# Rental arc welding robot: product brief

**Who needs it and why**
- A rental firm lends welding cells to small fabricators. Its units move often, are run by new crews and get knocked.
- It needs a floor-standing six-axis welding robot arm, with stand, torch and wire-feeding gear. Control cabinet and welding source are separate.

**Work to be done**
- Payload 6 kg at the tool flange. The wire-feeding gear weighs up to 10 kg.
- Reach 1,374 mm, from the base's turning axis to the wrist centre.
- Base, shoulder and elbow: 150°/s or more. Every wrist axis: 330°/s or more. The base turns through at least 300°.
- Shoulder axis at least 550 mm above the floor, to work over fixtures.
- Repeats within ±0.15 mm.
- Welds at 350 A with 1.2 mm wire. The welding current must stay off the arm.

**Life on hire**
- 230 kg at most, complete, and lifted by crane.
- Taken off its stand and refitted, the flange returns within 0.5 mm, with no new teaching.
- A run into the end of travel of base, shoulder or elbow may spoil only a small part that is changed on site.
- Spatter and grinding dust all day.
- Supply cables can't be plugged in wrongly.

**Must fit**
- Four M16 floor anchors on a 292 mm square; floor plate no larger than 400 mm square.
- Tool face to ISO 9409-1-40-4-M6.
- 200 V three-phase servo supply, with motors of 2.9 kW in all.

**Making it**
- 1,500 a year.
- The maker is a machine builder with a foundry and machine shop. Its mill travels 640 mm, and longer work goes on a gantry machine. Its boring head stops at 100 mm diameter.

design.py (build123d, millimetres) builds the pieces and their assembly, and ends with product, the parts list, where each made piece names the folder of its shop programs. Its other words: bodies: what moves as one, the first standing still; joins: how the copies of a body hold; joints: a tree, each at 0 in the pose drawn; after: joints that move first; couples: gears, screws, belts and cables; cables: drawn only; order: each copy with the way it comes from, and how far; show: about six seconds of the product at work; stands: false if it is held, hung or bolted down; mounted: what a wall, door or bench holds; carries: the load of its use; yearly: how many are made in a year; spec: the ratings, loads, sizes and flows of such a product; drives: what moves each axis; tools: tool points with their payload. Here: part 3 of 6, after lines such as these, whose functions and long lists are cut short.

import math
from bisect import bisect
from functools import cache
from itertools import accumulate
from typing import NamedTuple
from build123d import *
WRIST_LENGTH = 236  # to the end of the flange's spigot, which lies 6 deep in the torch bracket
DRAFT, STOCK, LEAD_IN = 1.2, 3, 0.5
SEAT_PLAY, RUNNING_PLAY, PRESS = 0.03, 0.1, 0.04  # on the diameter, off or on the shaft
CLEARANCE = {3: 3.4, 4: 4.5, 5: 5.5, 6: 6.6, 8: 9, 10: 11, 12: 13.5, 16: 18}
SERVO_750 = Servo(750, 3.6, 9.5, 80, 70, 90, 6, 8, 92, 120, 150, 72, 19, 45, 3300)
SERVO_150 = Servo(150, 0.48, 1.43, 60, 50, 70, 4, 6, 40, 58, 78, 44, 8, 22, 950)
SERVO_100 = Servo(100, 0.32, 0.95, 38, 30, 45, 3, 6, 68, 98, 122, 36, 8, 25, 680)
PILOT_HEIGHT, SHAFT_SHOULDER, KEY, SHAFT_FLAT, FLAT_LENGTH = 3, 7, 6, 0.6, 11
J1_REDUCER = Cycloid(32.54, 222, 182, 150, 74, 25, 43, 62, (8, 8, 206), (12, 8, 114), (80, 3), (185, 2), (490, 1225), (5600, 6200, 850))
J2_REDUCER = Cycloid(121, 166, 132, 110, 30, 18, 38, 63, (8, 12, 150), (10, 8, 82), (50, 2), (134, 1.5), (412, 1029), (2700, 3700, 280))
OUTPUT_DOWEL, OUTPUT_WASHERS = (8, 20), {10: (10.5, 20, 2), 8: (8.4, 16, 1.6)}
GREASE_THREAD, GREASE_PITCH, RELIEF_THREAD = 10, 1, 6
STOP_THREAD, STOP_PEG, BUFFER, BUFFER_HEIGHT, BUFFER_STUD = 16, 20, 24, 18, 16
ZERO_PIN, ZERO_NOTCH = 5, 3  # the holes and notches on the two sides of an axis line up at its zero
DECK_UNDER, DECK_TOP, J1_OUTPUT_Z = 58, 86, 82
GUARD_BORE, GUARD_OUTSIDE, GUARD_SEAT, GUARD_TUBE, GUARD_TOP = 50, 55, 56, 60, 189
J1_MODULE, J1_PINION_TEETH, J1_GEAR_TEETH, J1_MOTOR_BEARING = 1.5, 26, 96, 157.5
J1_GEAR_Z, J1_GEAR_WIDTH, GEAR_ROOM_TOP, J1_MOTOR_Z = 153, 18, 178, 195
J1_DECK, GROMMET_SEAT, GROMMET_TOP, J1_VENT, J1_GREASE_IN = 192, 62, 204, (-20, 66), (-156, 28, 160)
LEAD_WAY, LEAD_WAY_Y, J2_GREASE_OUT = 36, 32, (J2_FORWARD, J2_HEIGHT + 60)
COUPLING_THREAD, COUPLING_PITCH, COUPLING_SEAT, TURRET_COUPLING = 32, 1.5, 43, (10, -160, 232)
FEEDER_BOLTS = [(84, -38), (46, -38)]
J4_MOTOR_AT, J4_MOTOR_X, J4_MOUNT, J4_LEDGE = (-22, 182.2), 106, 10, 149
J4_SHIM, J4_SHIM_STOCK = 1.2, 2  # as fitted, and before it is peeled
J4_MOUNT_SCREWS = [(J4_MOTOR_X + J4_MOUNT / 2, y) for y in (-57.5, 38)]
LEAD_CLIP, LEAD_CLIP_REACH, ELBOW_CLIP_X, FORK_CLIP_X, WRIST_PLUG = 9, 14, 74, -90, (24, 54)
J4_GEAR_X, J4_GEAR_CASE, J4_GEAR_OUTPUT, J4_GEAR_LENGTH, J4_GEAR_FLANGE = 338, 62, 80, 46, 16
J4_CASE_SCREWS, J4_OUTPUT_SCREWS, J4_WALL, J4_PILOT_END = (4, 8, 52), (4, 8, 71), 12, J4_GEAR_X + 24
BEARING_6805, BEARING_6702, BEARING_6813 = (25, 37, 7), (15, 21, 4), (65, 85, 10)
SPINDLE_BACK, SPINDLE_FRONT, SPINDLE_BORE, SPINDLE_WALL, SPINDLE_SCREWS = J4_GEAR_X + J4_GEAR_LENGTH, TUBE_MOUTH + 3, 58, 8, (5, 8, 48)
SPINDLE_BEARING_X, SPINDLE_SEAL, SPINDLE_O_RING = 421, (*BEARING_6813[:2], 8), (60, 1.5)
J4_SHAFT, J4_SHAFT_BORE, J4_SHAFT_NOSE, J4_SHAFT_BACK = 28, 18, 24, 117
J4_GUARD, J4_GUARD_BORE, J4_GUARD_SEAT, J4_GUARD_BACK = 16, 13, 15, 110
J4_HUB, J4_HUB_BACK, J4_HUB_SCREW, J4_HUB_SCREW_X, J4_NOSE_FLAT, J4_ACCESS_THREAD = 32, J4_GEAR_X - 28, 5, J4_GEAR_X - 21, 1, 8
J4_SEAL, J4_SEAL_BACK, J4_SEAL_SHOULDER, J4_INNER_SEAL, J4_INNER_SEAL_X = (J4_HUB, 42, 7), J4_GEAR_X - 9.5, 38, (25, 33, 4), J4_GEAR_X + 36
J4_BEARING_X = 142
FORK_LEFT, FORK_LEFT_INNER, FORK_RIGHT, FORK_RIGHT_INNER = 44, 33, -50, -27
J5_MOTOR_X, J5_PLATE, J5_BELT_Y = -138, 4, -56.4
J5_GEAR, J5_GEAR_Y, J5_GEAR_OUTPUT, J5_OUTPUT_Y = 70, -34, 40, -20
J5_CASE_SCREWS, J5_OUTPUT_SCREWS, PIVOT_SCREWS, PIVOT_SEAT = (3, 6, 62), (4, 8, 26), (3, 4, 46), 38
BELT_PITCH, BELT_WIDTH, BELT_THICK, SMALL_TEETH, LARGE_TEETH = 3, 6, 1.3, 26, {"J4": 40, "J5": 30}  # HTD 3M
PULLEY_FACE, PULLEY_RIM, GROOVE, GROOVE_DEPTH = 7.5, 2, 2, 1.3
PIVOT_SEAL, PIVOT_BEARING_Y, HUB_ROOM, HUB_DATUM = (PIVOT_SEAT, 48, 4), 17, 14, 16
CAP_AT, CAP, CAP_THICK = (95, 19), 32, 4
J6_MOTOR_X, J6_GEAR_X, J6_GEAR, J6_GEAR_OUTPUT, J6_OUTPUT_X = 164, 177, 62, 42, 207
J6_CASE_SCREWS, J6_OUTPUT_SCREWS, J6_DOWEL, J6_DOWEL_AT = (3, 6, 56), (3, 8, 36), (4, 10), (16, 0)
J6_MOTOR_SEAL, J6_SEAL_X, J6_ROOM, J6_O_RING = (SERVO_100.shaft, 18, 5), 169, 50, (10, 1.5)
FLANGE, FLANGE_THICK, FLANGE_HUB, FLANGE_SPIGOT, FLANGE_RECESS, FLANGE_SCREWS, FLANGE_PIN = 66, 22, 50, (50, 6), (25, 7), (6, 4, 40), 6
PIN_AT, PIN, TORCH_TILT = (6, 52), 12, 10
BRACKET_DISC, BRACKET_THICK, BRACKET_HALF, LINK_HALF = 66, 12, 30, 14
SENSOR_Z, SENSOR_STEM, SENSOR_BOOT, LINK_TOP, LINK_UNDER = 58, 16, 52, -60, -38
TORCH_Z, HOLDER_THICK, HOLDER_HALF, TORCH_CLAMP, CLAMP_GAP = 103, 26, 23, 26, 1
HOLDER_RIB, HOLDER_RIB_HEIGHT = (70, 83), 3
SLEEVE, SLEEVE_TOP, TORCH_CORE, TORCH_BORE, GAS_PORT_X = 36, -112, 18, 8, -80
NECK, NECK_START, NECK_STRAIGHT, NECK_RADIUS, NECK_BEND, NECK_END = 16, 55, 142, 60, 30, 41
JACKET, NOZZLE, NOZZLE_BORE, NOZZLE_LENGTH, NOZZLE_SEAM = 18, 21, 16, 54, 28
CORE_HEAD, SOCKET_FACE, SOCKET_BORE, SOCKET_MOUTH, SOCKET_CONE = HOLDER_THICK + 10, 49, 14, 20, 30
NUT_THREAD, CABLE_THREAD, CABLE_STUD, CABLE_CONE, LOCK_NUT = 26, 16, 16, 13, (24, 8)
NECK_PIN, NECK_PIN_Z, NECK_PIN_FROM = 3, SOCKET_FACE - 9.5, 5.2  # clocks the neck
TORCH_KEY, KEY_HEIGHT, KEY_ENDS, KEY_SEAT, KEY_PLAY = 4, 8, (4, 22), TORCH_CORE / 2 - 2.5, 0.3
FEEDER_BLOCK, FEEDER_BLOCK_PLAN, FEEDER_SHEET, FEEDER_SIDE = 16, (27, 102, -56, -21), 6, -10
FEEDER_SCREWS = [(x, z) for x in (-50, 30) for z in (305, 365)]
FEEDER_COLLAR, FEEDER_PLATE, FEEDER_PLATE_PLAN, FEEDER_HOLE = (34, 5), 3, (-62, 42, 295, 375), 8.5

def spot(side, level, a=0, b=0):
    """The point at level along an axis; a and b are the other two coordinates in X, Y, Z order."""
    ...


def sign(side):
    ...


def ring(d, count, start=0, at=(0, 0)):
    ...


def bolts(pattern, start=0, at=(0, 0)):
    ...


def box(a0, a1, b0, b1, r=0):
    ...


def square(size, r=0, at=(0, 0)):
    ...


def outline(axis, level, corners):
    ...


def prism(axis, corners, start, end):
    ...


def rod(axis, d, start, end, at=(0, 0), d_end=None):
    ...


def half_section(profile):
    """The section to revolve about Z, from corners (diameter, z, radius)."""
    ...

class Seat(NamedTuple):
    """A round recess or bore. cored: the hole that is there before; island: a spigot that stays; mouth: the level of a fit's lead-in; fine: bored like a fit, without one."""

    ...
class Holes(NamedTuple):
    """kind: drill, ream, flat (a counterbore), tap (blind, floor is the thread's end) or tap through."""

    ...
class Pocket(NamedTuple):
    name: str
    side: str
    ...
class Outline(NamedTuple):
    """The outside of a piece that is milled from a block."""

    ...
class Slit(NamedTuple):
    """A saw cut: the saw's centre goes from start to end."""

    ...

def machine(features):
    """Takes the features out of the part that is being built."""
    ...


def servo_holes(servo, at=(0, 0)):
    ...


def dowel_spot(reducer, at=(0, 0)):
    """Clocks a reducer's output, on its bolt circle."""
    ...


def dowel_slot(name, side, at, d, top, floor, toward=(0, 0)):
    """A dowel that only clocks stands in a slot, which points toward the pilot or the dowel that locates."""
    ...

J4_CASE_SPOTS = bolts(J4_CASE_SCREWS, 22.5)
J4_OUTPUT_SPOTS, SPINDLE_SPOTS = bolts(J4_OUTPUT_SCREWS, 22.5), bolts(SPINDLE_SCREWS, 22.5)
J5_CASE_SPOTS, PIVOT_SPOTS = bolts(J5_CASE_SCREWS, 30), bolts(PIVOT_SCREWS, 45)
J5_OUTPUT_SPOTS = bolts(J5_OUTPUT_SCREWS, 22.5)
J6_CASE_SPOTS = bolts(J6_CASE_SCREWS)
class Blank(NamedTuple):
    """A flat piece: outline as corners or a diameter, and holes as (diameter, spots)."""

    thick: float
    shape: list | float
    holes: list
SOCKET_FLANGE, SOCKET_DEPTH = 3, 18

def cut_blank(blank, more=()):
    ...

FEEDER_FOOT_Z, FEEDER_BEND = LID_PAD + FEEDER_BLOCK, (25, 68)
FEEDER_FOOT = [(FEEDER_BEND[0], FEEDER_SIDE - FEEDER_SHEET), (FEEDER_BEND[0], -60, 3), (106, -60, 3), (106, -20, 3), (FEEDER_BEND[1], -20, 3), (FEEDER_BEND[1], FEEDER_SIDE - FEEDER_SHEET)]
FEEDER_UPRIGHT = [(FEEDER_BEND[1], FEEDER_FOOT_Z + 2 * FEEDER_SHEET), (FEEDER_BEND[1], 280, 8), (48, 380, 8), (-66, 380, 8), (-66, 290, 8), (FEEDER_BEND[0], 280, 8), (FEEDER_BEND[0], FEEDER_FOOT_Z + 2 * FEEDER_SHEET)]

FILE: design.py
def make_feeder_bracket():
    t = FEEDER_SHEET
    with BuildPart() as bracket:
        extrude(outline("Z", FEEDER_FOOT_Z, FEEDER_FOOT), t, dir=(0, 0, 1))
        revolve(outline("Y", FEEDER_SIDE - t, box(*FEEDER_BEND, FEEDER_FOOT_Z, FEEDER_FOOT_Z + t)), Axis((0, FEEDER_SIDE - t, FEEDER_FOOT_Z + 2 * t), (1, 0, 0)), 90)
        extrude(outline("Y", FEEDER_SIDE, FEEDER_UPRIGHT), t, dir=(0, 1, 0))
        machine([Holes("foot", "+Z", FEEDER_BOLTS, CLEARANCE[8], FEEDER_FOOT_Z + t, FEEDER_FOOT_Z), Holes("upright", "+Y", FEEDER_SCREWS, FEEDER_HOLE, FEEDER_SIDE + t, FEEDER_SIDE)])
    return bracket.part


def make_feeder_block():
    with BuildPart() as block:
        extrude(outline("Z", 0, box(*FEEDER_BLOCK_PLAN)), FEEDER_BLOCK, dir=(0, 0, 1))
        with Locations(*FEEDER_BOLTS):
            Hole(CLEARANCE[8] / 2)
    return block.part


def make_feeder_insulator():
    return cut_blank(Blank(FEEDER_PLATE, box(*FEEDER_PLATE_PLAN), [(FEEDER_HOLE, FEEDER_SCREWS)]))


# ================================================================ pieces milled from blocks
def from_block(shape, features):
    with BuildPart() as piece:
        extrude(shape.sketch(), abs(shape.top - shape.floor), dir=spot(shape.side, sign(shape.side)))
        machine(features)
    return piece.part


J4_MOTOR_SPOTS = servo_holes(SERVO_150, J4_MOTOR_AT)
# Peeling the shims under the mount's ears sets the belt's tension.
MOUNT_UNDER, MOUNT_EAR, MOUNT_TOP = J4_LEDGE + J4_SHIM, J4_LEDGE + J4_SHIM + 16, J4_MOTOR_AT[1] + SERVO_150.frame / 2
MOUNT_SHAPE = Outline("outside", "-X", [(-62.5, MOUNT_UNDER), (43, MOUNT_UNDER), (43, MOUNT_EAR), (8, MOUNT_EAR, 5), (8, MOUNT_TOP, 5), (-52, MOUNT_TOP, 5), (-52, MOUNT_EAR, 3.2), (-62.5, MOUNT_EAR)], J4_MOTOR_X, J4_MOTOR_X + J4_MOUNT, 6)
MOUNT_CUTS = [
    Seat("pilot of the motor", "-X", J4_MOTOR_AT, SERVO_150.pilot, J4_MOTOR_X, J4_MOTOR_X + J4_MOUNT + 0.5, mouth=J4_MOTOR_X),
    Holes("motor threads", "+X", J4_MOTOR_SPOTS, 4, J4_MOTOR_X + J4_MOUNT, J4_MOTOR_X - 0.5, "tap through"),
    Holes("seats of the screws", "+Z", J4_MOUNT_SCREWS, 10.5, MOUNT_EAR + 4, MOUNT_EAR - 0.5, "flat"),
    Holes("screw holes", "+Z", J4_MOUNT_SCREWS, CLEARANCE[5], MOUNT_EAR, MOUNT_UNDER - 1),
]

BRACKET_TOP, BRACKET_RIM, BRACKET_UNDER, BRACKET_TIP = PIN_AT[0] - 20, 0.5 - FLANGE_SPIGOT[1], PIN_AT[0] + 11, PIN_AT[1] + 12
BRACKET_SCREW_SEAT = BRACKET_THICK - 6.5
BRACKET_SIDE = [(BRACKET_DISC / 2, -BRACKET_DISC / 2, BRACKET_DISC / 2), (BRACKET_DISC / 2, 14, 30), (BRACKET_HALF, 36, 30), (BRACKET_HALF, BRACKET_TIP, 1.5), (LINK_HALF + 0.1, BRACKET_TIP, 1), (LINK_HALF + 0.1, 35, 5.5)]
BRACKET_SHAPE = Outline("outside", "-X", BRACKET_SIDE + [(-y, z, r) for y, z, r in reversed(BRACKET_SIDE)], BRACKET_TOP, BRACKET_UNDER, 10)
FLANGE_SPOTS, FLANGE_PIN_AT = bolts(FLANGE_SCREWS, 45), (0, FLANGE_SCREWS[2] / 2)
BRACKET_CLAMPS = [(PIN_AT[0] - 13.5, y * (BRACKET_HALF + LINK_HALF) / 2) for y in (-1, 1)]
CLAMP_ROUND = [(PIN_AT[0] - 12, BRACKET_TIP), (BRACKET_UNDER, BRACKET_TIP, 11), (BRACKET_UNDER, 40), (BRACKET_UNDER + 19, 40), (BRACKET_UNDER + 19, 84), (PIN_AT[0] - 12, 84)]
BRACKET_CUTS = [
    Seat("rim", "-X", (0, 0), 84, BRACKET_TOP, BRACKET_RIM),
    Seat("seat of the flange", "-X", (0, 0), FLANGE_SPIGOT[0], BRACKET_RIM, 0, mouth=BRACKET_RIM),
    Holes("flange screw holes", "-X", FLANGE_SPOTS, CLEARANCE[6], 0, BRACKET_THICK),
    dowel_slot("dowel slot", "-X", FLANGE_PIN_AT, FLANGE_PIN, 0, 8),
    Seat("underside of the disc", "+X", (0, 0), 80, BRACKET_UNDER, BRACKET_THICK),
    Holes("counterbores", "+X", FLANGE_SPOTS, 11, BRACKET_THICK, BRACKET_SCREW_SEAT, "flat"),
    *[Pocket("round of the clamp", side, CLAMP_ROUND, sign(side) * BRACKET_HALF, sign(side) * (LINK_HALF - 1), 16) for side in ("+Y", "-Y")],
    Holes("pin hole", "+Y", [PIN_AT], PIN, BRACKET_HALF, -BRACKET_HALF - 1, "ream"),
    Holes("clamp screw holes", "+Z", BRACKET_CLAMPS, CLEARANCE[5], BRACKET_TIP, PIN_AT[1]),
    Holes("clamp threads", "+Z", BRACKET_CLAMPS, 5, PIN_AT[1], 41, "tap"),
    Slit("slit", "+Z", PIN_AT[1], 63, (PIN_AT[0] - 34, -65), (PIN_AT[0] - 34, 65)),
]

LINK_EAR, LINK_MIDDLE = -31, (LINK_TOP + LINK_UNDER) / 2
LINK_SHAPE = Outline("outside", "-Y", [(17, 2.5, 11), (LINK_UNDER, 34, 9), (LINK_UNDER, SENSOR_Z + 16, 2), (LINK_TOP, SENSOR_Z + 16, 2), (LINK_TOP, 31, 14), (2.5, -17, 11)], LINK_EAR, LINK_HALF, 16)
LINK_CLAMP = (LINK_MIDDLE, -21)
LINK_CUTS = [
    Pocket("side of the arm", "-Y", box(-72, 30, -30, SENSOR_Z - 12), LINK_EAR, -LINK_HALF, 16),
    Pocket("side of the head", "-Y", box(-72, -26, SENSOR_Z + 12, SENSOR_Z + 34), LINK_EAR, -LINK_HALF, 16),
    Holes("pin hole", "-Y", [(0, 0)], PIN - 0.03, -LINK_HALF, LINK_HALF + 1, "ream"),
    Holes("bore for the sensor's stem", "-X", [(0, SENSOR_Z)], SENSOR_STEM, LINK_TOP, LINK_UNDER + 1, "ream"),
    Pocket("round of the ear", "+Z", [(LINK_TOP, -14), (LINK_TOP, LINK_EAR, 10), (LINK_UNDER, LINK_EAR, 10), (LINK_UNDER, -14), (LINK_UNDER + 12, -14), (LINK_UNDER + 12, -44), (LINK_TOP - 12, -44), (LINK_TOP - 12, -14)], SENSOR_Z + 12, SENSOR_Z - 13, 10),
    Holes("clamp screw hole", "+Z", [LINK_CLAMP], CLEARANCE[6], SENSOR_Z + 12, SENSOR_Z),
    Holes("clamp thread", "+Z", [LINK_CLAMP], 6, SENSOR_Z, SENSOR_Z - 13, "tap through"),
    Slit("slit", "+Z", SENSOR_Z, 80, (LINK_TOP - 44, -44), (LINK_UNDER + 44, -44)),
]

SENSOR_SPOTS = [c[:2] for c in square(26, at=(0, SENSOR_Z))]
CAP_SCREWS = [(x, y) for x in (7, HOLDER_THICK - 7) for y in (-18, 18)]
CLAMP_BACK = TORCH_Z + 18
TORCH_SEAT = Seat("seat of the torch", "+X", (0, TORCH_Z), TORCH_CLAMP, HOLDER_THICK, -0.5)
HOLDER_RIB_SIDE = [(-HOLDER_HALF, HOLDER_RIB[1] + 5, 6.5), *((-HOLDER_HALF - HOLDER_RIB_HEIGHT, z, 1) for z in reversed(HOLDER_RIB)), (-HOLDER_HALF, HOLDER_RIB[0] - 5, 6.5)]
HOLDER_SHAPE = Outline("outside", "+X", [(-HOLDER_HALF, 35, 8), (HOLDER_HALF, 35, 8), (HOLDER_HALF, TORCH_Z - CLAMP_GAP / 2), (-HOLDER_HALF, TORCH_Z - CLAMP_GAP / 2), *HOLDER_RIB_SIDE], HOLDER_THICK, 0, 12)
HOLDER_CUTS = [
    TORCH_SEAT,
    Holes("sensor screw holes", "+X", SENSOR_SPOTS, CLEARANCE[5], HOLDER_THICK, -1),
    Holes("way of the sensor's lead", "+X", [(0, SENSOR_Z)], 8, HOLDER_THICK, -1),
    Holes("counterbores", "+X", SENSOR_SPOTS, 10, HOLDER_THICK, HOLDER_THICK - 8, "flat"),
    Holes("cap threads", "+Z", CAP_SCREWS, 5, TORCH_Z - CLAMP_GAP / 2, TORCH_Z - 15, "tap"),
    Pocket("keyway", "+Z", box(-3, HOLDER_THICK + 3, -TORCH_KEY / 2, TORCH_KEY / 2, 1.8), TORCH_Z - TORCH_CLAMP / 2 + 1, TORCH_Z - KEY_SEAT - KEY_HEIGHT - KEY_PLAY, 3),
]
CLAMP_SHAPE = Outline("outside", "+X", [(-HOLDER_HALF, TORCH_Z + CLAMP_GAP / 2), (HOLDER_HALF, TORCH_Z + CLAMP_GAP / 2), (HOLDER_HALF, CLAMP_BACK, 1), (-HOLDER_HALF, CLAMP_BACK, 1)], HOLDER_THICK, 0, 12)
CLAMP_CUTS = [TORCH_SEAT, Holes("screw holes", "+Z", CAP_SCREWS, CLEARANCE[5], CLAMP_BACK, TORCH_Z)]


def make_j4_motor_mount():
    return from_block(MOUNT_SHAPE, MOUNT_CUTS)


def make_flange_bracket():
    return from_block(BRACKET_SHAPE, BRACKET_CUTS)


def make_torch_link():
    return from_block(LINK_SHAPE, LINK_CUTS)


def make_torch_holder():
    return from_block(HOLDER_SHAPE, HOLDER_CUTS)


def make_holder_cap():
    return from_block(CLAMP_SHAPE, CLAMP_CUTS)


# ================================================================ turned pieces
class Round(NamedTuple):
    """A turned piece: outside and bore as (diameter, z) with z rising; an empty bore is solid. threads: (diameter, pitch, from, to, male)."""

    outside: list
    bore: list = []
    threads: list = []
    grooves: list = []  # root diameter, from, to
    knurls: list = []  # diameter, from, to

    def sketch(self):
        inner = self.bore or [(0, self.outside[0][1]), (0, self.outside[-1][1])]
        return half_section([*self.outside, *reversed(inner)])


def steps(*runs, edge=LEAD_IN, inside=False):
    """A stepped profile from (diameter, from, to) runs, chamfered at both ends."""
    points, out = list(dict.fromkeys(p for d, a, b in runs for p in ((d, a), (d, b)))), 2 * edge * (1 if inside else -1)
    (d0, z0), (d1, z1) = points[0], points[-1]
    return [(d0 + out, z0), (d0, z0 + edge), *points[1:-1], (d1, z1 - edge), (d1 + out, z1)]


def bored(*runs, edge=LEAD_IN):
    return steps(*runs, edge=edge, inside=True)


def turned(shape, features=()):
    with BuildPart() as piece:
        revolve(shape.sketch(), Axis.Z)
        for root, start, end in shape.grooves:
            revolve(half_section(box(root, 2 * root, start, end)), Axis.Z, mode=Mode.SUBTRACT)
        machine(features)
    return piece.part


GEAR_BACKLASH = 0.1


def tooth_outline(teeth, z):
    """An involute spur gear of 20 degrees, with a tooth on +X."""
    pitch, pressure = J1_MODULE * teeth / 2, math.radians(20)
    base, tip, root = pitch * math.cos(pressure), pitch + J1_MODULE, pitch - 1.25 * J1_MODULE
    involute = lambda a: math.tan(a) - a
    half = lambda r: (math.pi * J1_MODULE / 2 - GEAR_BACKLASH) / (2 * pitch) + involute(pressure) - involute(math.acos(min(base / r, 1)))
    at = lambda r, a: Vector(r * math.cos(a), r * math.sin(a), z)
    foot, edges = max(base, root), []
    for k in range(teeth):
        a, after = 2 * math.pi * k / teeth, 2 * math.pi * (k + 1) / teeth
        rising, falling = ([at(r, a + way * half(r)) for r in (foot, pitch, tip)] for way in (-1, 1))
        edges += [Edge.make_three_point_arc(*rising), Edge.make_three_point_arc(rising[2], at(tip, a), falling[2]), Edge.make_three_point_arc(*falling[::-1])]
        low, next_low = at(root, a + half(root)), at(root, after - half(root))
        edges.append(Edge.make_three_point_arc(low, at(root, (a + after) / 2), next_low))
        if foot > root:
            edges += [Edge.make_line(falling[0], low), Edge.make_line(next_low, at(foot, after - half(foot)))]
    return Face(Wire(edges))


PINION_FACE, PINION_LENGTH, PINION_HUB, PINION_SCREW_Z = 21, SERVO_750.shaft_length - SHAFT_SHOULDER, 32, 30
KEYWAY_TO = SERVO_750.shaft / 2 + 2.8  # DIN 6885 key 6 x 6
PINION = Round([(J1_MODULE * (J1_PINION_TEETH + 2), 0), (J1_MODULE * (J1_PINION_TEETH + 2), PINION_FACE), (PINION_HUB, PINION_FACE), (PINION_HUB, PINION_LENGTH - LEAD_IN), (PINION_HUB - 2 * LEAD_IN, PINION_LENGTH)], bored((SERVO_750.shaft, 0, PINION_LENGTH)))
PINION_CUTS = [Holes("set screw thread", "+Y", [(0, PINION_SCREW_Z)], 5, PINION_HUB / 2, 7, "tap through")]
GEAR_SPOTS = ring(87, 6)
CENTRE_GEAR = Round([(J1_MODULE * (J1_GEAR_TEETH + 2), z) for z in (0, J1_GEAR_WIDTH)], bored((J1_REDUCER.bore, 0, J1_GEAR_WIDTH)))
CENTRE_GEAR_CUTS = [Holes("screw holes", "+Z", GEAR_SPOTS, CLEARANCE[5], J1_GEAR_WIDTH, -1)]


def make_j1_pinion():
    with BuildPart() as pinion:
        extrude([tooth_outline(J1_PINION_TEETH, 0)], PINION_FACE, dir=(0, 0, 1))
        revolve(half_section([(0, PINION_FACE), *PINION.outside[2:], (0, PINION_LENGTH)]), Axis.Z)
        revolve(half_section([(0, 0), *PINION.bore, (0, PINION_LENGTH)]), Axis.Z, mode=Mode.SUBTRACT)
        extrude(outline("Z", 0, box(0, KEYWAY_TO, -KEY / 2, KEY / 2)), PINION_LENGTH, dir=(0, 0, 1), mode=Mode.SUBTRACT)
        machine(PINION_CUTS)
    return pinion.part


def make_j1_centre_gear():
    with BuildPart() as gear:
        extrude(tooth_outline(J1_GEAR_TEETH, 0), J1_GEAR_WIDTH, dir=(0, 0, 1))
        revolve(half_section([(0, 0), *CENTRE_GEAR.bore, (0, J1_GEAR_WIDTH)]), Axis.Z, mode=Mode.SUBTRACT)
        machine(CENTRE_GEAR_CUTS)
    return gear.part


J1_GUARD = Round(steps((GUARD_TUBE - 1, DECK_UNDER - 5, DECK_UNDER), (GUARD_SEAT + 2 * PRESS, DECK_UNDER, J1_OUTPUT_Z - 1), (GUARD_OUTSIDE, J1_OUTPUT_Z - 1, GUARD_TOP)), bored((GUARD_BORE, DECK_UNDER - 5, GUARD_TOP)))
J4_SHAFT_SHOULDER, J4_SHAFT_END, J4_GUARD_BEARING_END = J4_HUB_BACK - 1, J4_HUB_BACK + 19, J4_SHAFT_BACK + BEARING_6702[2]
J4_GUARD_BEARING_SEAT = BEARING_6702[1] - 0.01
J4_DRIVE_SHAFT = Round(
    steps(
        (BEARING_6805[0] - RUNNING_PLAY, J4_SHAFT_BACK, J4_BEARING_X - 3), (BEARING_6805[0] + 0.01, J4_BEARING_X - 2, J4_BEARING_X + 7),
        (J4_SHAFT, J4_BEARING_X + 7, J4_SHAFT_SHOULDER - 2), (J4_SHAFT_NOSE - SEAT_PLAY, J4_SHAFT_SHOULDER, J4_SHAFT_END),
    ),
    [(J4_GUARD_BEARING_SEAT + 0.6, J4_SHAFT_BACK), (J4_GUARD_BEARING_SEAT, J4_SHAFT_BACK + 0.3), (J4_GUARD_BEARING_SEAT, J4_GUARD_BEARING_END), (J4_SHAFT_BORE + 1, J4_GUARD_BEARING_END), (J4_SHAFT_BORE, J4_GUARD_BEARING_END + 2), (J4_SHAFT_BORE, J4_SHAFT_END)],
)
J4_SHAFT_CUTS = [
    Pocket("flat for the pulley's screw", "+X", box(-14, 14, J4_SHAFT_BACK + 10, J4_SHAFT_BACK + 21), 13, BEARING_6805[0] / 2 - SHAFT_FLAT, 8),
    Pocket("flat for the hub's screw", "-X", box(-14, 14, J4_HUB_SCREW_X - 5, J4_HUB_SCREW_X + 6), -13, J4_NOSE_FLAT - J4_SHAFT_NOSE / 2, 8),
]
SPINDLE_FLANGE, SPINDLE_TRACK, SPINDLE_FLOOR = SPINDLE_BACK + 14, SPINDLE_BEARING_X + BEARING_6813[2], SPINDLE_FRONT - SPINDLE_WALL
SPINDLE = Round(
    steps((J4_GEAR_OUTPUT - 1, SPINDLE_BACK, SPINDLE_FLANGE), (BEARING_6813[0] + 4, SPINDLE_FLANGE, SPINDLE_BEARING_X), (BEARING_6813[0] + 0.01, SPINDLE_BEARING_X, SPINDLE_TRACK), (BEARING_6813[0] - SEAT_PLAY, SPINDLE_TRACK + 1, SPINDLE_FRONT)),
    bored((SPINDLE_BORE, SPINDLE_BACK, SPINDLE_FLOOR), (36, SPINDLE_FLOOR, SPINDLE_FRONT)),
)
SPINDLE_CUTS = [
    Holes("threads of the gear's screws", "-Z", J4_OUTPUT_SPOTS, J4_OUTPUT_SCREWS[0], SPINDLE_BACK, SPINDLE_BACK + 10, "tap"),
    Holes("screw holes", "+Z", SPINDLE_SPOTS, CLEARANCE[SPINDLE_SCREWS[0]], SPINDLE_FRONT, SPINDLE_FLOOR - 0.5),
]
J4_GUARD_END = SPINDLE_FRONT + 6
# The guard tube is pressed into the fork; its rear end floats in a ball bearing in the shaft, so nothing slides on it.
J4_GUARD_TUBE = Round(
    steps((BEARING_6702[0] - 0.02, J4_GUARD_BACK, J4_GUARD_BEARING_END + 1), (J4_GUARD, J4_GUARD_BEARING_END + 1, J4_GUARD_END - 6), (J4_GUARD_SEAT + PRESS, J4_GUARD_END - 6, J4_GUARD_END), edge=0.3),
    bored((J4_GUARD_BORE, J4_GUARD_BACK, J4_GUARD_END), edge=0.3),
)
PIVOT_FLANGE, PIVOT_BORE = 3, 18
# The pivot carries its bearing, whose outer ring floats in the wrist body: the J5 gear alone locates the wrist. The bearing goes in through the seal, and a cone leads the lip onto its track.
PIVOT_SHOULDER = PIVOT_BEARING_Y + BEARING_6805[2]
PIVOT = Round(
    steps((BEARING_6805[0] + 0.01, PIVOT_BEARING_Y, PIVOT_SHOULDER), (28, PIVOT_SHOULDER, PIVOT_SHOULDER + 0.5), (PIVOT_SEAT - 2, PIVOT_SHOULDER + 0.5, PIVOT_SHOULDER + 0.5), (PIVOT_SEAT - SEAT_PLAY, PIVOT_SHOULDER + 2, FORK_LEFT), (53, FORK_LEFT, FORK_LEFT + PIVOT_FLANGE)),
    bored((PIVOT_BORE, PIVOT_BEARING_Y, FORK_LEFT + PIVOT_FLANGE), edge=1),
)
PIVOT_CUTS = [Holes("screw holes", "+Z", PIVOT_SPOTS, CLEARANCE[3], FORK_LEFT + PIVOT_FLANGE, FORK_LEFT - 0.5)]
WRIST_CAP = Round(steps((CAP + 2 * PRESS, 0, CAP_THICK)))
FLANGE_BACK, FLANGE_SCREW_SEAT = J6_OUTPUT_X - WRIST_LENGTH, -15
J6_OUTPUT_SPOTS = bolts(J6_OUTPUT_SCREWS, 22.5)
# The flange is solid, and shuts the bore of the J6 gear with an O-ring.
TOOL_FLANGE = Round(
    steps((FLANGE_HUB, FLANGE_BACK - 2.5, -FLANGE_THICK), (FLANGE, -FLANGE_THICK, -FLANGE_SPIGOT[1]), (FLANGE_SPIGOT[0] - SEAT_PLAY, -FLANGE_SPIGOT[1], 0)),
    bored((J6_GEAR_OUTPUT, FLANGE_BACK - 2.5, FLANGE_BACK), (0, FLANGE_BACK, -FLANGE_RECESS[1]), (FLANGE_RECESS[0], -FLANGE_RECESS[1], 0)),
)
TOOL_FLANGE_CUTS = [
    Holes("counterbores", "+Z", J6_OUTPUT_SPOTS, 6, 0, FLANGE_SCREW_SEAT, "flat"),
    Holes("screw holes", "+Z", J6_OUTPUT_SPOTS, CLEARANCE[3], FLANGE_SCREW_SEAT, FLANGE_BACK - 0.2),
    Holes("tool threads", "+Z", FLANGE_SPOTS, 6, 0, -12, "tap"),
    Holes("dowel hole", "+Z", [FLANGE_PIN_AT], FLANGE_PIN, 0, -8, "ream"),
    Holes("zero notch", "+Z", [(0, FLANGE / 2)], ZERO_NOTCH, -FLANGE_SPIGOT[1], -FLANGE_THICK - 0.5, "flat"),
    dowel_slot("slot for the gear's dowel", "-Z", J6_DOWEL_AT, J6_DOWEL[0], FLANGE_BACK, FLANGE_BACK + J6_DOWEL[1] / 2 + 1),
]


def make_j1_guard_tube():
    return turned(J1_GUARD)


def make_j4_shaft():
    return turned(J4_DRIVE_SHAFT, J4_SHAFT_CUTS)


def make_j4_spindle():
    return turned(SPINDLE, SPINDLE_CUTS)


def make_j4_guard_tube():
    return turned(J4_GUARD_TUBE)


def make_j5_pivot():
    return turned(PIVOT, PIVOT_CUTS)


def make_wrist_cap():
    return turned(WRIST_CAP)


def make_tool_flange():
    return turned(TOOL_FLANGE, TOOL_FLANGE_CUTS)


def pulley_diameter(teeth):
    return round(BELT_PITCH * teeth / math.pi - 0.76, 1)


class Pulley(NamedTuple):
    """Teeth from z = 0 up, rim and hub below; the set screw lies on +X."""

    teeth: int
    bore: float
    hub: float = 0
    screw: int = 3

    @property
    def screw_z(self):
        return -PULLEY_RIM - 4 if self.hub else PULLEY_FACE / 2

    @property
    def blank(self):
        d, start = pulley_diameter(self.teeth), -10 if self.hub else -PULLEY_RIM
        hub = [(self.hub, start), (self.hub, -PULLEY_RIM)] if self.hub else []
        return Round([*hub, (d + 3.6, -PULLEY_RIM), (d + 3.6, 0), (d, 0), (d, PULLEY_FACE)], bored((self.bore, start, PULLEY_FACE), edge=0.3))

    @property
    def thread(self):
        return Holes("set screw thread", "+X", [(0, self.screw_z)], self.screw, (self.hub or pulley_diameter(self.teeth)) / 2, self.bore / 2 - 1.5, "tap through")


MOTOR_PULLEY, GEAR_PULLEY, SHAFT_PULLEY = Pulley(SMALL_TEETH, 8), Pulley(LARGE_TEETH["J5"], 8), Pulley(LARGE_TEETH["J4"], BEARING_6805[0], 36, 4)


def grooved(pulley):
    root = pulley_diameter(pulley.teeth) / 2 - GROOVE_DEPTH
    with BuildPart() as piece:
        revolve(pulley.blank.sketch(), Axis.Z)
        with BuildSketch():
            with PolarLocations(root + 2.5, pulley.teeth):
                SlotOverall(5, GROOVE)
        extrude(amount=PULLEY_FACE, mode=Mode.SUBTRACT)
        machine([pulley.thread])
    return piece.part


def make_motor_pulley():
    return grooved(MOTOR_PULLEY)


def make_j5_pulley():
    return grooved(GEAR_PULLEY)


def make_j4_pulley():
    return grooved(SHAFT_PULLEY)


# The torch's pieces have z down the wire. The wire runs in its liner, and the gas round it.
# Cable and neck seat on metal cones, which carry the current and seal the gas; no insulator lies in their clamping path.
LOCK_NUT_Z, STUD_END = SLEEVE_TOP + LOCK_NUT[1] + 1, SLEEVE_TOP - CABLE_STUD
TORCH_SLEEVE = Round(steps((SLEEVE + 4, SLEEVE_TOP, SLEEVE_TOP + 14), (SLEEVE, SLEEVE_TOP + 14, 0), (TORCH_CLAMP, 0, CORE_HEAD)), bored((34, SLEEVE_TOP, LOCK_NUT_Z), (TORCH_CORE, LOCK_NUT_Z, CORE_HEAD)))
SLEEVE_TIES = (GAS_PORT_X + 7, -5.4)


def keyseat(more=0):
    """A round-ended slot, whose straight part is longer than the key by more at each end."""
    return box(-TORCH_KEY / 2, TORCH_KEY / 2, KEY_ENDS[0] - TORCH_KEY / 2 - more, KEY_ENDS[1] + TORCH_KEY / 2 + more, TORCH_KEY / 2)

SLEEVE_CUTS = [Pocket("window for the key", "+X", keyseat(1), TORCH_CLAMP / 2, TORCH_CORE / 2 - 1, 3), Holes("way of the gas elbow", "+X", [(0, GAS_PORT_X)], 10.5, SLEEVE / 2, 5)]
BODY_KEYSEAT = Pocket("keyseat", "+X", keyseat(KEY_PLAY), TORCH_CORE / 2, KEY_SEAT, 3)


def socket_cone(d):
    """The level at which the neck's cone has the diameter d."""
    return SOCKET_FACE + (d - SOCKET_MOUTH) / 2 / math.tan(math.radians(SOCKET_CONE))


SOCKET_FLOOR, COLLAR_BACK = SOCKET_FACE - 16, NECK_START + 12
TORCH_BODY = Round(
    steps((CABLE_THREAD, STUD_END, LOCK_NUT_Z + 5), (TORCH_CORE - 2 * SEAT_PLAY, LOCK_NUT_Z + 5, CORE_HEAD), (NUT_THREAD, CORE_HEAD, SOCKET_FACE), edge=1),
    [(CABLE_CONE, STUD_END), (TORCH_BORE, STUD_END + (CABLE_CONE - TORCH_BORE) / 2), (TORCH_BORE, SOCKET_FLOOR), (SOCKET_BORE, SOCKET_FLOOR), (SOCKET_BORE, socket_cone(SOCKET_BORE)), (SOCKET_MOUTH, SOCKET_FACE)],
    [(CABLE_THREAD, 1.5, STUD_END, LOCK_NUT_Z + 2, True), (NUT_THREAD, 1.5, SOCKET_FACE, CORE_HEAD + 1, True)],
)
BODY_CUTS = [Holes("gas port", "+X", [(0, GAS_PORT_X)], 6, TORCH_CORE / 2 + 0.1, 2, "tap through", 0.75), Holes("pin hole", "+X", [(0, NECK_PIN_Z)], NECK_PIN - 0.02, NUT_THREAD / 2, 6, "ream")]
COLLAR_CUTS = [Pocket("slot for the pin", "+X", box(-NECK_PIN / 2 - 0.015, NECK_PIN / 2 + 0.015, SOCKET_FLOOR - 2, NECK_PIN_Z + 3, 1.3), 7, NECK_PIN_FROM - 0.2, 2)]
COLLAR_SPIGOT = SOCKET_BORE - SEAT_PLAY
NECK_COLLAR = Round(
    steps((COLLAR_SPIGOT, SOCKET_FLOOR + 1, socket_cone(COLLAR_SPIGOT)), (SOCKET_MOUTH + 1, socket_cone(SOCKET_MOUTH + 1), SOCKET_FACE + 1.5), (24, SOCKET_FACE + 1.5, NECK_START), (20, NECK_START, COLLAR_BACK), edge=0.3),
    [(TORCH_BORE, SOCKET_FLOOR + 1), (TORCH_BORE, NECK_START), (NECK + 0.1, NECK_START), (NECK + 0.1, COLLAR_BACK)],
)
# The brass nut is tightened to 12 N m by the flats of its insulating cover, whose skirt reaches over the sleeve's nose.
NUT_OUTSIDE, NUT_BORE, NUT_START, NUT_END, COVER_END, COVER_FLATS = 31, 20.5, CORE_HEAD + 2, NECK_START + 3, COLLAR_BACK + 1, 32
NECK_NUT = Round(
    steps((NUT_OUTSIDE + 2 * PRESS, NUT_START, NUT_END)),
    bored((NUT_THREAD, NUT_START, SOCKET_FACE + 2), (NUT_THREAD - 1.5, SOCKET_FACE + 2, NECK_START), (NUT_BORE, NECK_START, NUT_END)),
    [(NUT_THREAD, 1.5, NUT_START, SOCKET_FACE + 2, False)],
    knurls=[(NUT_OUTSIDE + 2 * PRESS, NUT_START + 2, NUT_START + 14)],
)
NUT_COVER = Round(steps((37, HOLDER_THICK + 1, COVER_END), edge=1), bored((NUT_OUTSIDE, HOLDER_THICK + 1, NUT_END), (NUT_BORE, NUT_END, COVER_END)))
NUT_COVER_CUTS = [Pocket("flat", side, box(-15, 15, NUT_END + 1, COVER_END + 5), sign(side) * 18.5, sign(side) * COVER_FLATS / 2, 8) for side in ("+X", "-X")]
# The nozzle's insulator sleeves over the tip holder and the neck's end, so that no live metal lies bare there.
# The tip holder is a wear part: it screws into the neck by its flats, and its collar takes the current from the neck's end face.
TIP_SEAT, TIP_THREAD, TIP_NOSE, TIP_FLATS, NOZZLE_THREAD = 36, 12, 10.8, 9, 18
INSULATOR_BACK, TIP_SHOULDER, NOZZLE_START, INSULATOR_END, DIFFUSER_END = -10, 3, 9, 18, 30
TIP_HOLDER = Round(
    steps((TIP_THREAD, INSULATOR_BACK, 0), (NECK - 1, 0, TIP_SHOULDER), (TIP_THREAD, TIP_SHOULDER, INSULATOR_END), (TIP_NOSE, INSULATOR_END, TIP_SEAT), edge=0.3),
    [(5, INSULATOR_BACK), (5, TIP_SEAT - 10), (6, TIP_SEAT - 10), (6, TIP_SEAT)],
    [(TIP_THREAD, 1, INSULATOR_BACK, -2, True), (TIP_THREAD, 1, INSULATOR_END, TIP_SHOULDER + 2, True), (6, 1, TIP_SEAT, TIP_SEAT - 10, False)],
    grooves=[(TIP_THREAD - 1.4, -2, 0)],
)
TIP_HOLDER_FLATS = [Pocket("flat", "+Z", box(*sorted((way * TIP_FLATS / 2, way * 14)), -9, 9, 3.2), TIP_SEAT, DIFFUSER_END, 6) for way in (-1, 1)]
TIP_HOLDER_CUTS = [Holes("gas way round the liner", "-Z", [(0, 0)], 7, INSULATOR_BACK, 24.5), *(Holes("gas outlets", side, [(0, z)], 3, 6, -6.5) for side, z in (("+X", 20), ("+Y", 23.2)))]
NECK_THREAD = Holes("thread of the tip holder", "+Z", [(0, 0)], TIP_THREAD, 0, INSULATOR_BACK - 2, "tap", 1)
NOZZLE_END = NOZZLE_START + NOZZLE_LENGTH
GAS_NOZZLE = Round(
    [(NOZZLE, NOZZLE_START), (NOZZLE, NOZZLE_END - 14), (NOZZLE - 2.5, NOZZLE_END)],
    [(NOZZLE_THREAD, NOZZLE_START), (NOZZLE_THREAD, 20), (NOZZLE_THREAD - 1, 20), (NOZZLE_THREAD - 1, DIFFUSER_END), (NOZZLE_BORE, DIFFUSER_END), (NOZZLE_BORE, NOZZLE_END)],
    [(NOZZLE_THREAD, 1, 11, 20, False)],
    grooves=[(NOZZLE - 0.8, NOZZLE_SEAM, NOZZLE_SEAM + 1)],
)


def make_torch_sleeve():
    return turned(TORCH_SLEEVE, SLEEVE_CUTS)


def make_torch_key():
    with BuildPart() as key:
        extrude(outline("Z", KEY_ENDS[0], box(KEY_SEAT, KEY_SEAT + KEY_HEIGHT, -TORCH_KEY / 2, TORCH_KEY / 2)), KEY_ENDS[1] - KEY_ENDS[0], dir=(0, 0, 1))
    return key.part


def make_torch_body():
    return turned(TORCH_BODY, [BODY_KEYSEAT, *BODY_CUTS])


def make_neck_collar():
    return turned(NECK_COLLAR, COLLAR_CUTS)


def make_neck_nut():
    return turned(NECK_NUT)


def make_nut_cover():
    return turned(NUT_COVER, NUT_COVER_CUTS)


def make_tip_holder():
    return turned(TIP_HOLDER, [*TIP_HOLDER_FLATS, *TIP_HOLDER_CUTS])


def make_gas_nozzle():
    return turned(GAS_NOZZLE)


NECK_BEND_AT = Vector(0, 0, NECK_START + NECK_STRAIGHT)
NECK_WAY = Vector(math.sin(math.radians(NECK_BEND)), 0, math.cos(math.radians(NECK_BEND)))
NECK_BENT = NECK_BEND_AT + Vector(1 - NECK_WAY.Z, 0, NECK_WAY.X) * NECK_RADIUS
NECK_TIP = Plane(NECK_BENT + NECK_WAY * NECK_END, z_dir=NECK_WAY)


def along_neck(outside, bore, start, short=0):
    """A tube on the neck's centre line, from the level start to short of its end."""
    with BuildPart() as tube:
        with BuildLine() as path:
            Line((0, 0, start), NECK_BEND_AT)
            TangentArc(NECK_BEND_AT, NECK_BENT, tangent=(0, 0, 1))
            Line(NECK_BENT, NECK_BENT + NECK_WAY * (NECK_END - short))
        with BuildSketch(Plane.XY.offset(start)):
            Circle(outside / 2)
            Circle(bore / 2, mode=Mode.SUBTRACT)
        sweep(path=path.line)
    return tube.part


def make_torch_neck():
    with BuildPart() as neck:
        add(along_neck(NECK, TORCH_BORE, NECK_START))
        d, core, floor, drilled = TIP_THREAD, NECK_THREAD.tap_drill, NECK_THREAD.floor, NECK_THREAD.drilled
        seat = half_section([(0, 0), (d, 0), (d, floor), (core, floor), (core, drilled), (0, drilled - 0.3 * core)])
        add(NECK_TIP * Solid.revolve(seat, 360, Axis.Z), mode=Mode.SUBTRACT)
    return neck.part


# ================================================================ bought pieces
HEADS = {3: (5.5, 2.5), 4: (7, 3), 5: (8.5, 4), 6: (10, 5), 8: (13, 6), 10: (16, 8), 12: (18, 10), 16: (24, 14)}  # ISO 4762 head and key


def hexagon(flats):
    return ring(flats / math.cos(math.pi / 6), 6)


def stack(*runs):
    """A solid of revolution from (diameter, from, to) runs."""
    return Solid.revolve(half_section([(0, runs[0][1]), *(p for d, a, b in runs for p in ((d, a), (d, b))), (0, runs[-1][2])]), 360, Axis.Z)


def bought(more, less=()):
    with BuildPart() as piece:
        for solid in more:
            add(solid)
        for solid in less:
            add(solid, mode=Mode.SUBTRACT)
    return piece.part


@cache
def make_screw(standard, d, length):
    head, key = HEADS[d]
    if standard == "ISO4026":
        return bought([rod("Z", d, -length, 0)], [prism("Z", hexagon(d / 2), -2, 0)])
    if standard == "ISO4017":
        return bought([rod("Z", d, -length, 0), prism("Z", hexagon(head), 0, 0.66 * d)])
    if standard == "ISO7380":
        dome = half_section([(0, -length), (d, -length), (d, 0), (1.9 * d, 0), (1.9 * d, 0.1 * d), (1.1 * d, 0.55 * d, 0.5 * d), (0, 0.55 * d)])
        return bought([Solid.revolve(dome, 360, Axis.Z)], [prism("Z", hexagon(0.6 * d), 0.2 * d, d)])
    return bought([stack((d, -length, 0), (head, 0, d))], [prism("Z", hexagon(key), 0.45 * d, d)])


@cache
def make_nut(d, flats, height):
    return bought([prism("Z", hexagon(flats), 0, height)], [rod("Z", d, 0, height)])


@cache
def make_ring(bore, outside, width):
    """A bearing ring, bush or washer or, with no bore, a dowel pin."""
    return bought([rod("Z", outside, 0, width)], [rod("Z", bore, 0, width)] if bore else [])


@cache
def make_seal(shaft, outside, width):
    """A radial shaft seal, with its lip at the free size."""
    return bought([rod("Z", outside, 0, width)], [stack((shaft + 1, 0, width / 2 - 0.5), (shaft - 0.5, width / 2 - 0.5, width / 2 + 0.5), (shaft + 1, width / 2 + 0.5, width))])


@cache
def make_o_ring(bore, cord):
    return bought([Solid.make_torus((bore + cord) / 2, cord / 2)])


def o_ring_groove(bore, cord):
    """Squeezes the ring by a fifth."""
    return rod("Z", bore + 2.4 * cord, 0, 0.8 * cord) - rod("Z", bore - 0.3 * cord, 0, 0.8 * cord)


def is_large(servo):
    return servo.frame >= 80


def servo_o_ring(servo):
    return (servo.pilot + 3, 1.5)


def servo_body(servo, start, end):
    """The square body, relieved at its corners for screws and driver."""
    half, relief = servo.frame / 2, HEADS[servo.screw][0] / 2 + 0.7
    inner = servo.bolt_circle / 2 / math.sqrt(2) - relief
    quarter = [(half, inner, 1.5), (inner, inner, relief), (inner, half, 1.5)]
    return prism("Z", [((c := complex(a, b) * 1j**k).real, c.imag, r) for k in range(4) for a, b, r in quarter], start, end)


def rotor_runs(servo, play=0):
    """Journal, magnet drum, brake disc and code disc; with play, the room they run in."""
    journal, gap = servo.shaft + 5 + play, 5 * play
    drum, brake, code = (servo.flange + 5, servo.stator - 8), (servo.stator + 5, servo.stator + 9), (servo.brake + 6, servo.brake + 8)
    levels = [-SHAFT_SHOULDER if is_large(servo) else -PILOT_HEIGHT, *(z + way * gap for pair in (drum, brake, code) for z, way in zip(pair, (-1, 1)))]
    sizes = [journal, 0.55 * servo.frame + 2 * gap, journal, 0.62 * servo.frame + 2 * gap, servo.shaft + play, 0.6 * servo.cap + 2 * gap]
    return list(zip(sizes, levels, levels[1:]))


def servo_plugs(servo):
    """Mouths of the power and brake plug and of the encoder plug, and the way they face.

    The large motors' angled plugs are pushed on from the flange's end, on the brake, which stands clear of barrel and shroud.
    """
    if is_large(servo):
        return [(x, servo.frame / 2 + 8, servo.stator + 3) for x in (11, -11)], (0, 0, -1)
    return [(x, 11 if servo.frame > 40 else 0, servo.encoder + 3.5) for x in (-6, 6)], (0, 0, 1)


@cache
def make_stator(servo):
    body = [prism("Z", square(servo.frame, 4), 0, servo.flange), servo_body(servo, servo.flange, servo.stator), rod("Z", servo.pilot - SEAT_PLAY, -PILOT_HEIGHT, 0)]
    holes = [stack(*rotor_runs(servo, RUNNING_PLAY)), [rod("Z", CLEARANCE[servo.screw], 0, servo.flange, at) for at in servo_holes(servo)]]
    return bought(body, holes + [o_ring_groove(*servo_o_ring(servo))] * is_large(servo))


@cache
def make_brake(servo):
    plugs = [prism("Y", box(x - 9, x + 9, z, servo.brake - 1, 3), y - 9, y + 7) for x, y, z in servo_plugs(servo)[0] if is_large(servo)]
    return bought([servo_body(servo, servo.stator, servo.brake), *plugs], [stack(*rotor_runs(servo, RUNNING_PLAY))])


@cache
def make_encoder(servo):
    cap = half_section([(0, servo.brake), (servo.cap, servo.brake), (servo.cap - 2, servo.encoder, servo.cap / 9), (0, servo.encoder)])
    plugs = [] if is_large(servo) else [prism("Z", square(8, 1, (x, y)), servo.encoder - 1, z) for x, y, z in servo_plugs(servo)[0]]
    return bought([Solid.revolve(cap, 360, Axis.Z), *plugs], [stack(*rotor_runs(servo, RUNNING_PLAY))])


def end_thread(servo):
    return (6, 16) if is_large(servo) else (3, 8)


def shaft_flat(start, end, play=0):
    return prism("Z", box(4 - SHAFT_FLAT + play, 6, -5, 5), start, end)


@cache
def make_rotor(servo):
    runs, tip = rotor_runs(servo), -servo.shaft_length
    shaft, (d, depth) = stack((servo.shaft - 0.02, tip, runs[0][1]), *runs), end_thread(servo)
    if is_large(servo):
        return bought([shaft, prism("X", box(0.02 - KEY / 2, KEY / 2 - 0.02, tip + 3, tip + 33, 2.9), 6, KEYWAY_TO - 0.3)], [rod("Z", d, tip, tip + depth)])
    return bought([shaft], [shaft_flat(tip, tip + FLAT_LENGTH), rod("Z", d, tip, tip + depth)])


def carrier_runs(reducer, play=0):
    """The output carrier, with the races of its two bearings."""
    d, end = reducer.output - SEAT_PLAY + play, reducer.length
    return [(d, 0, 14 - play), (d + 8, 14 - play, 22 + play), (d, 22 + play, end - 14 - play), (d + 8, end - 14 - play, end - 6 + play), (d, end - 6 + play, end)]


@cache
def make_cycloid_case(reducer):
    d, start = reducer.case - SEAT_PLAY, 15 if reducer is J2_REDUCER else 0
    case = stack((d, 8, reducer.flange_from), (reducer.flange, reducer.flange_from, reducer.flange_to), (d, reducer.flange_to, reducer.length))
    groove = Pos(0, 0, reducer.flange_to - 0.8 * reducer.case_o_ring[1]) * o_ring_groove(*reducer.case_o_ring)
    return bought([case], [stack(*carrier_runs(reducer, RUNNING_PLAY)), groove, [rod("Z", CLEARANCE[reducer.case_screws[0]], 0, reducer.flange_to, at) for at in bolts(reducer.case_screws, start)]])


@cache
def make_cycloid_output(reducer):
    d = reducer.output_screws[0]
    bore = stack((GUARD_TUBE + 2, 0, 18), (reducer.bore + 6, 18, 28), (reducer.bore, 28, reducer.length)) if reducer is J1_REDUCER else rod("Z", reducer.bore, 0, reducer.length)
    dowel, circle = rod("Z", OUTPUT_DOWEL[0], 0, OUTPUT_DOWEL[1] / 2, dowel_spot(reducer)), reducer.output_screws[2]
    # The grease passes the cranks and discs of J1 through four plain ways
    ways = [Rot(0, 0, turn) * (rod("Z", 12, 7, reducer.length, (circle / 2, 0)) + rod("X", 8, 0, circle / 2, (0, 12))) for turn in range(45, 360, 90) if reducer is J1_REDUCER]
    return bought([stack(*carrier_runs(reducer))], [bore, dowel, *ways, o_ring_groove(*reducer.o_ring), [rod("Z", d, 0, 2.2 * d, at) for at in bolts(reducer.output_screws, 22.5)]])


def make_j1_reducer_input():
    top, seat = J1_REDUCER.length + 1, J1_GEAR_Z - J1_OUTPUT_Z
    sleeve = stack((J1_REDUCER.bore + 6 - RUNNING_PLAY, 18.1, 27.9), (J1_REDUCER.bore - RUNNING_PLAY, 27.9, top), (100, top, seat), (J1_REDUCER.bore - SEAT_PLAY, seat, seat + 12))
    return bought([sleeve], [rod("Z", GUARD_OUTSIDE + 1, 0, 100), [rod("Z", 5, top, seat, at) for at in GEAR_SPOTS]])


INPUT_WEB = 8


def make_input_gear(reducer, servo, motor_face):
    """The keyed input gear that comes with a reducer; motor_face counts from the output face."""
    tip, end = motor_face - servo.shaft_length, motor_face - SHAFT_SHOULDER
    bore = stack((12, 6, tip - INPUT_WEB), (CLEARANCE[6], tip - INPUT_WEB, tip), (servo.shaft, tip, end))
    return bought([rod("Z", reducer.bore - RUNNING_PLAY, 6, end)], [bore, prism("Z", box(0, KEYWAY_TO, -KEY / 2, KEY / 2), tip, end)])


def j4_output_runs(play=0):
    return [(42 + play, 14 - play, 18 - play), (46 + play, 18 - play, 24 + play), (42 + play, 24 + play, J4_GEAR_LENGTH - J4_GEAR_FLANGE)]


def make_j4_gear_case():
    length = J4_GEAR_LENGTH - J4_GEAR_FLANGE - 0.2
    return bought([rod("Z", J4_GEAR_CASE - SEAT_PLAY, 0, length)], [rod("Z", 34, 0, length), stack(*j4_output_runs(RUNNING_PLAY)), [rod("Z", 4, 0, 12, at) for at in J4_CASE_SPOTS]])


def make_j4_gear_output():
    end, seal = J4_GEAR_LENGTH, J4_INNER_SEAL_X - J4_GEAR_X
    output = stack(*j4_output_runs(), (J4_GEAR_OUTPUT - SEAT_PLAY, end - J4_GEAR_FLANGE, end), (SPINDLE_BORE - SEAT_PLAY, end, end + 3))
    bore = stack((34, 0, seal), (J4_INNER_SEAL[1], seal, seal + J4_INNER_SEAL[2]), (J4_INNER_SEAL[0] + 3, seal + J4_INNER_SEAL[2], end + 3))
    groove = Pos(0, 0, end - 0.8 * SPINDLE_O_RING[1]) * o_ring_groove(*SPINDLE_O_RING)
    return bought([output], [bore, groove, [rod("Z", CLEARANCE[4], 28, end, at) for at in J4_OUTPUT_SPOTS]])


def make_j4_wave_generator():
    back, seal = J4_HUB_BACK - J4_GEAR_X, J4_INNER_SEAL_X - J4_GEAR_X
    floor, end = J4_SHAFT_END - J4_GEAR_X + 1, seal + J4_INNER_SEAL[2] + 2
    body = Round(steps((J4_HUB, back, 2), (34 - RUNNING_PLAY, 2, seal - 1), (J4_INNER_SEAL[0], seal - 1, end), edge=1), bored((J4_SHAFT_NOSE, back, floor), (J4_SHAFT_BORE, floor, end)))
    return bought([turned(body)], [rod("X", J4_HUB_SCREW, 0, -J4_HUB, (0, J4_HUB_SCREW_X - J4_GEAR_X))])


def j5_output_runs(play=0):
    d = J5_GEAR_OUTPUT - SEAT_PLAY + play
    return [(d, -8 - play, -7 - play), (d + 10, -7 - play, -3 + play), (d, -3 + play, J5_OUTPUT_Y - J5_GEAR_Y)]


J5_SHAFT_END = J5_BELT_Y - PULLEY_FACE - PULLEY_RIM - J5_GEAR_Y


def make_j5_gear_case():
    room = stack((8 + RUNNING_PLAY, -19, -15.2), (44 + RUNNING_PLAY, -15.2, -8))
    return bought([stack((54, -18, -10), (J5_GEAR - SEAT_PLAY, -10, 0))], [room, stack(*j5_output_runs(RUNNING_PLAY)), [rod("Z", 3, -10, 0, at) for at in J5_CASE_SPOTS]])


def make_j5_gear_output():
    top = J5_OUTPUT_Y - J5_GEAR_Y
    return bought([stack(*j5_output_runs())], [[rod("Z", 4, top - 11, top, at) for at in J5_OUTPUT_SPOTS]])


def make_j5_wave_generator():
    return bought([stack((8 - 0.02, J5_SHAFT_END, -15), (44, -15, -8.3))], [shaft_flat(J5_SHAFT_END, -20)])


J6_SHAFT_END, J6_CASE_LENGTH, J6_LENGTH = J6_MOTOR_X + SERVO_100.shaft_length - J6_GEAR_X, 24, J6_OUTPUT_X - J6_GEAR_X


def j6_output_runs(play=0):
    d = J6_GEAR_OUTPUT - SEAT_PLAY + play
    return [(d, 16.3 - play, 18 - play), (d + 6, 18 - play, 22 + play), (d, 22 + play, J6_LENGTH)]


def make_j6_gear_case():
    room = stack((J6_GEAR_OUTPUT - 2, 0, 17))
    return bought([rod("Z", J6_GEAR - SEAT_PLAY, 0, J6_CASE_LENGTH)], [room, stack(*j6_output_runs(RUNNING_PLAY)), [rod("Z", CLEARANCE[3], 0, J6_CASE_LENGTH, at) for at in J6_CASE_SPOTS]])


def make_j6_gear_output():
    groove = Pos(0, 0, J6_LENGTH - 0.8 * J6_O_RING[1]) * o_ring_groove(*J6_O_RING)
    dowel = rod("Z", J6_DOWEL[0], J6_LENGTH - J6_DOWEL[1] / 2, J6_LENGTH, J6_DOWEL_AT)
    return bought([stack(*j6_output_runs())], [rod("Z", 7, 0, J6_LENGTH), groove, dowel, [rod("Z", 3, J6_LENGTH - 8, J6_LENGTH, at) for at in J6_OUTPUT_SPOTS]])


def make_j6_wave_generator():
    return bought([rod("Z", J6_GEAR_OUTPUT - 2 - RUNNING_PLAY, 2, 16)], [rod("Z", 8, 0, J6_SHAFT_END) - shaft_flat(0, J6_SHAFT_END, 0.02), rod("Z", CLEARANCE[3], 0, 16)])


def make_belt(joint, distance):
    """A toothed belt, drawn plain, round a large pulley at the origin and a small one at distance along X."""
    large, small = (pulley_diameter(teeth) / 2 for teeth in (LARGE_TEETH[joint], SMALL_TEETH))
    normal = complex((large - small) / distance, math.sqrt(1 - ((large - small) / distance) ** 2))

    def loop(more):
        points = [(large + more) * normal, distance + (small + more) * normal, distance + small + more, distance + (small + more) * normal.conjugate(), (large + more) * normal.conjugate(), -large - more]
        a, b, c, d, e, f = (Vector(p.real, p.imag) for p in points)
        return Wire([Edge.make_line(a, b), Edge.make_three_point_arc(b, c, d), Edge.make_line(d, e), Edge.make_three_point_arc(e, f, a)])

    return bought([Solid.extrude(Face(loop(BELT_THICK), [loop(0.02)]), Vector(0, 0, BELT_WIDTH))])


COUPLING_HEIGHT, COUPLING_SHANK, COUPLING_BORE, CONDUIT, CLIP_THICK = 30, 24, 26, 30, 2.4


@cache
def make_buffer():
    """A steel stop pin with a collar, in a urethane sleeve, struck from the side."""
    return bought([stack((STOP_THREAD, -BUFFER_STUD, 0), (BUFFER, 0, BUFFER_HEIGHT))], [prism("Z", hexagon(8), BUFFER_HEIGHT - 6, BUFFER_HEIGHT)])


@cache
def make_taper_plug(d=GREASE_THREAD):
    return bought([rod("Z", d, -8, 0)], [prism("Z", hexagon(d / 2), -4, 0)])


@cache
def make_plug(d, head):
    return bought([stack((d, -8, 0), (head, 0, 3))], [prism("Z", hexagon(5), -2, 3)])


@cache
def make_nipple(d):
    return bought([stack((d, -5.5, 0), (4, 0, 6), (6, 6, 9)), prism("Z", hexagon(7), 0, 3)], [rod("Z", 1.5, -6, 9)])


@cache
def make_coupling():
    return bought([stack((COUPLING_THREAD, -COUPLING_SHANK, 0), (41, 0, 6), (36, 6, 12), (40, 12, COUPLING_HEIGHT))], [rod("Z", COUPLING_BORE, -COUPLING_SHANK, COUPLING_HEIGHT)])


def make_socket(socket):
    body = [stack((socket.rear, -SOCKET_DEPTH, 0), (socket.shell, 0, 22)), prism("Z", square(socket.flange, 4), 0, SOCKET_FLANGE)]
    return bought(body, [[rod("Z", CLEARANCE[socket.screw], 0, SOCKET_FLANGE, c[:2]) for c in square(socket.holes)]])


# diameter and place in J1's bore: power and encoder of J1, of J2, the motor trunk, the gas hose, the signal trunk, the feeder's power lead
J1_LEADS = [(7, (-14, -4)), (5, (-13, 9)), (7, (12, 5)), (5, (2, 15)), (13, (0, -11)), (6, (13, -8)), (10, (0, 4)), (6, (-6.5, 13.5))]
LEAD_WAY_HOLES = [(7, 10), (5, -10)]  # diameter and place of a motor's two leads


def make_j1_grommet():
    return bought([stack((GROMMET_SEAT + 1.5, J1_DECK, GROMMET_TOP), (GROMMET_SEAT + 8, GROMMET_TOP, GROMMET_TOP + 3))], [[rod("Z", d, J1_DECK, GROMMET_TOP + 3, at) for d, at in J1_LEADS]])


@cache
def make_lead_grommet():
    return bought([prism("Z", square(LEAD_WAY + 1.5, 9.5), 0, 6)], [rod("Z", d, 0, 6, (x, 0)) for d, x in LEAD_WAY_HOLES])


WRIST_PLUG_OFFSET = 6.5  # power below the J4 axis, signals above


@cache
def make_wrist_plug():
    return bought([prism("Z", box(-10, 10, -6, 6, 2), *WRIST_PLUG)])
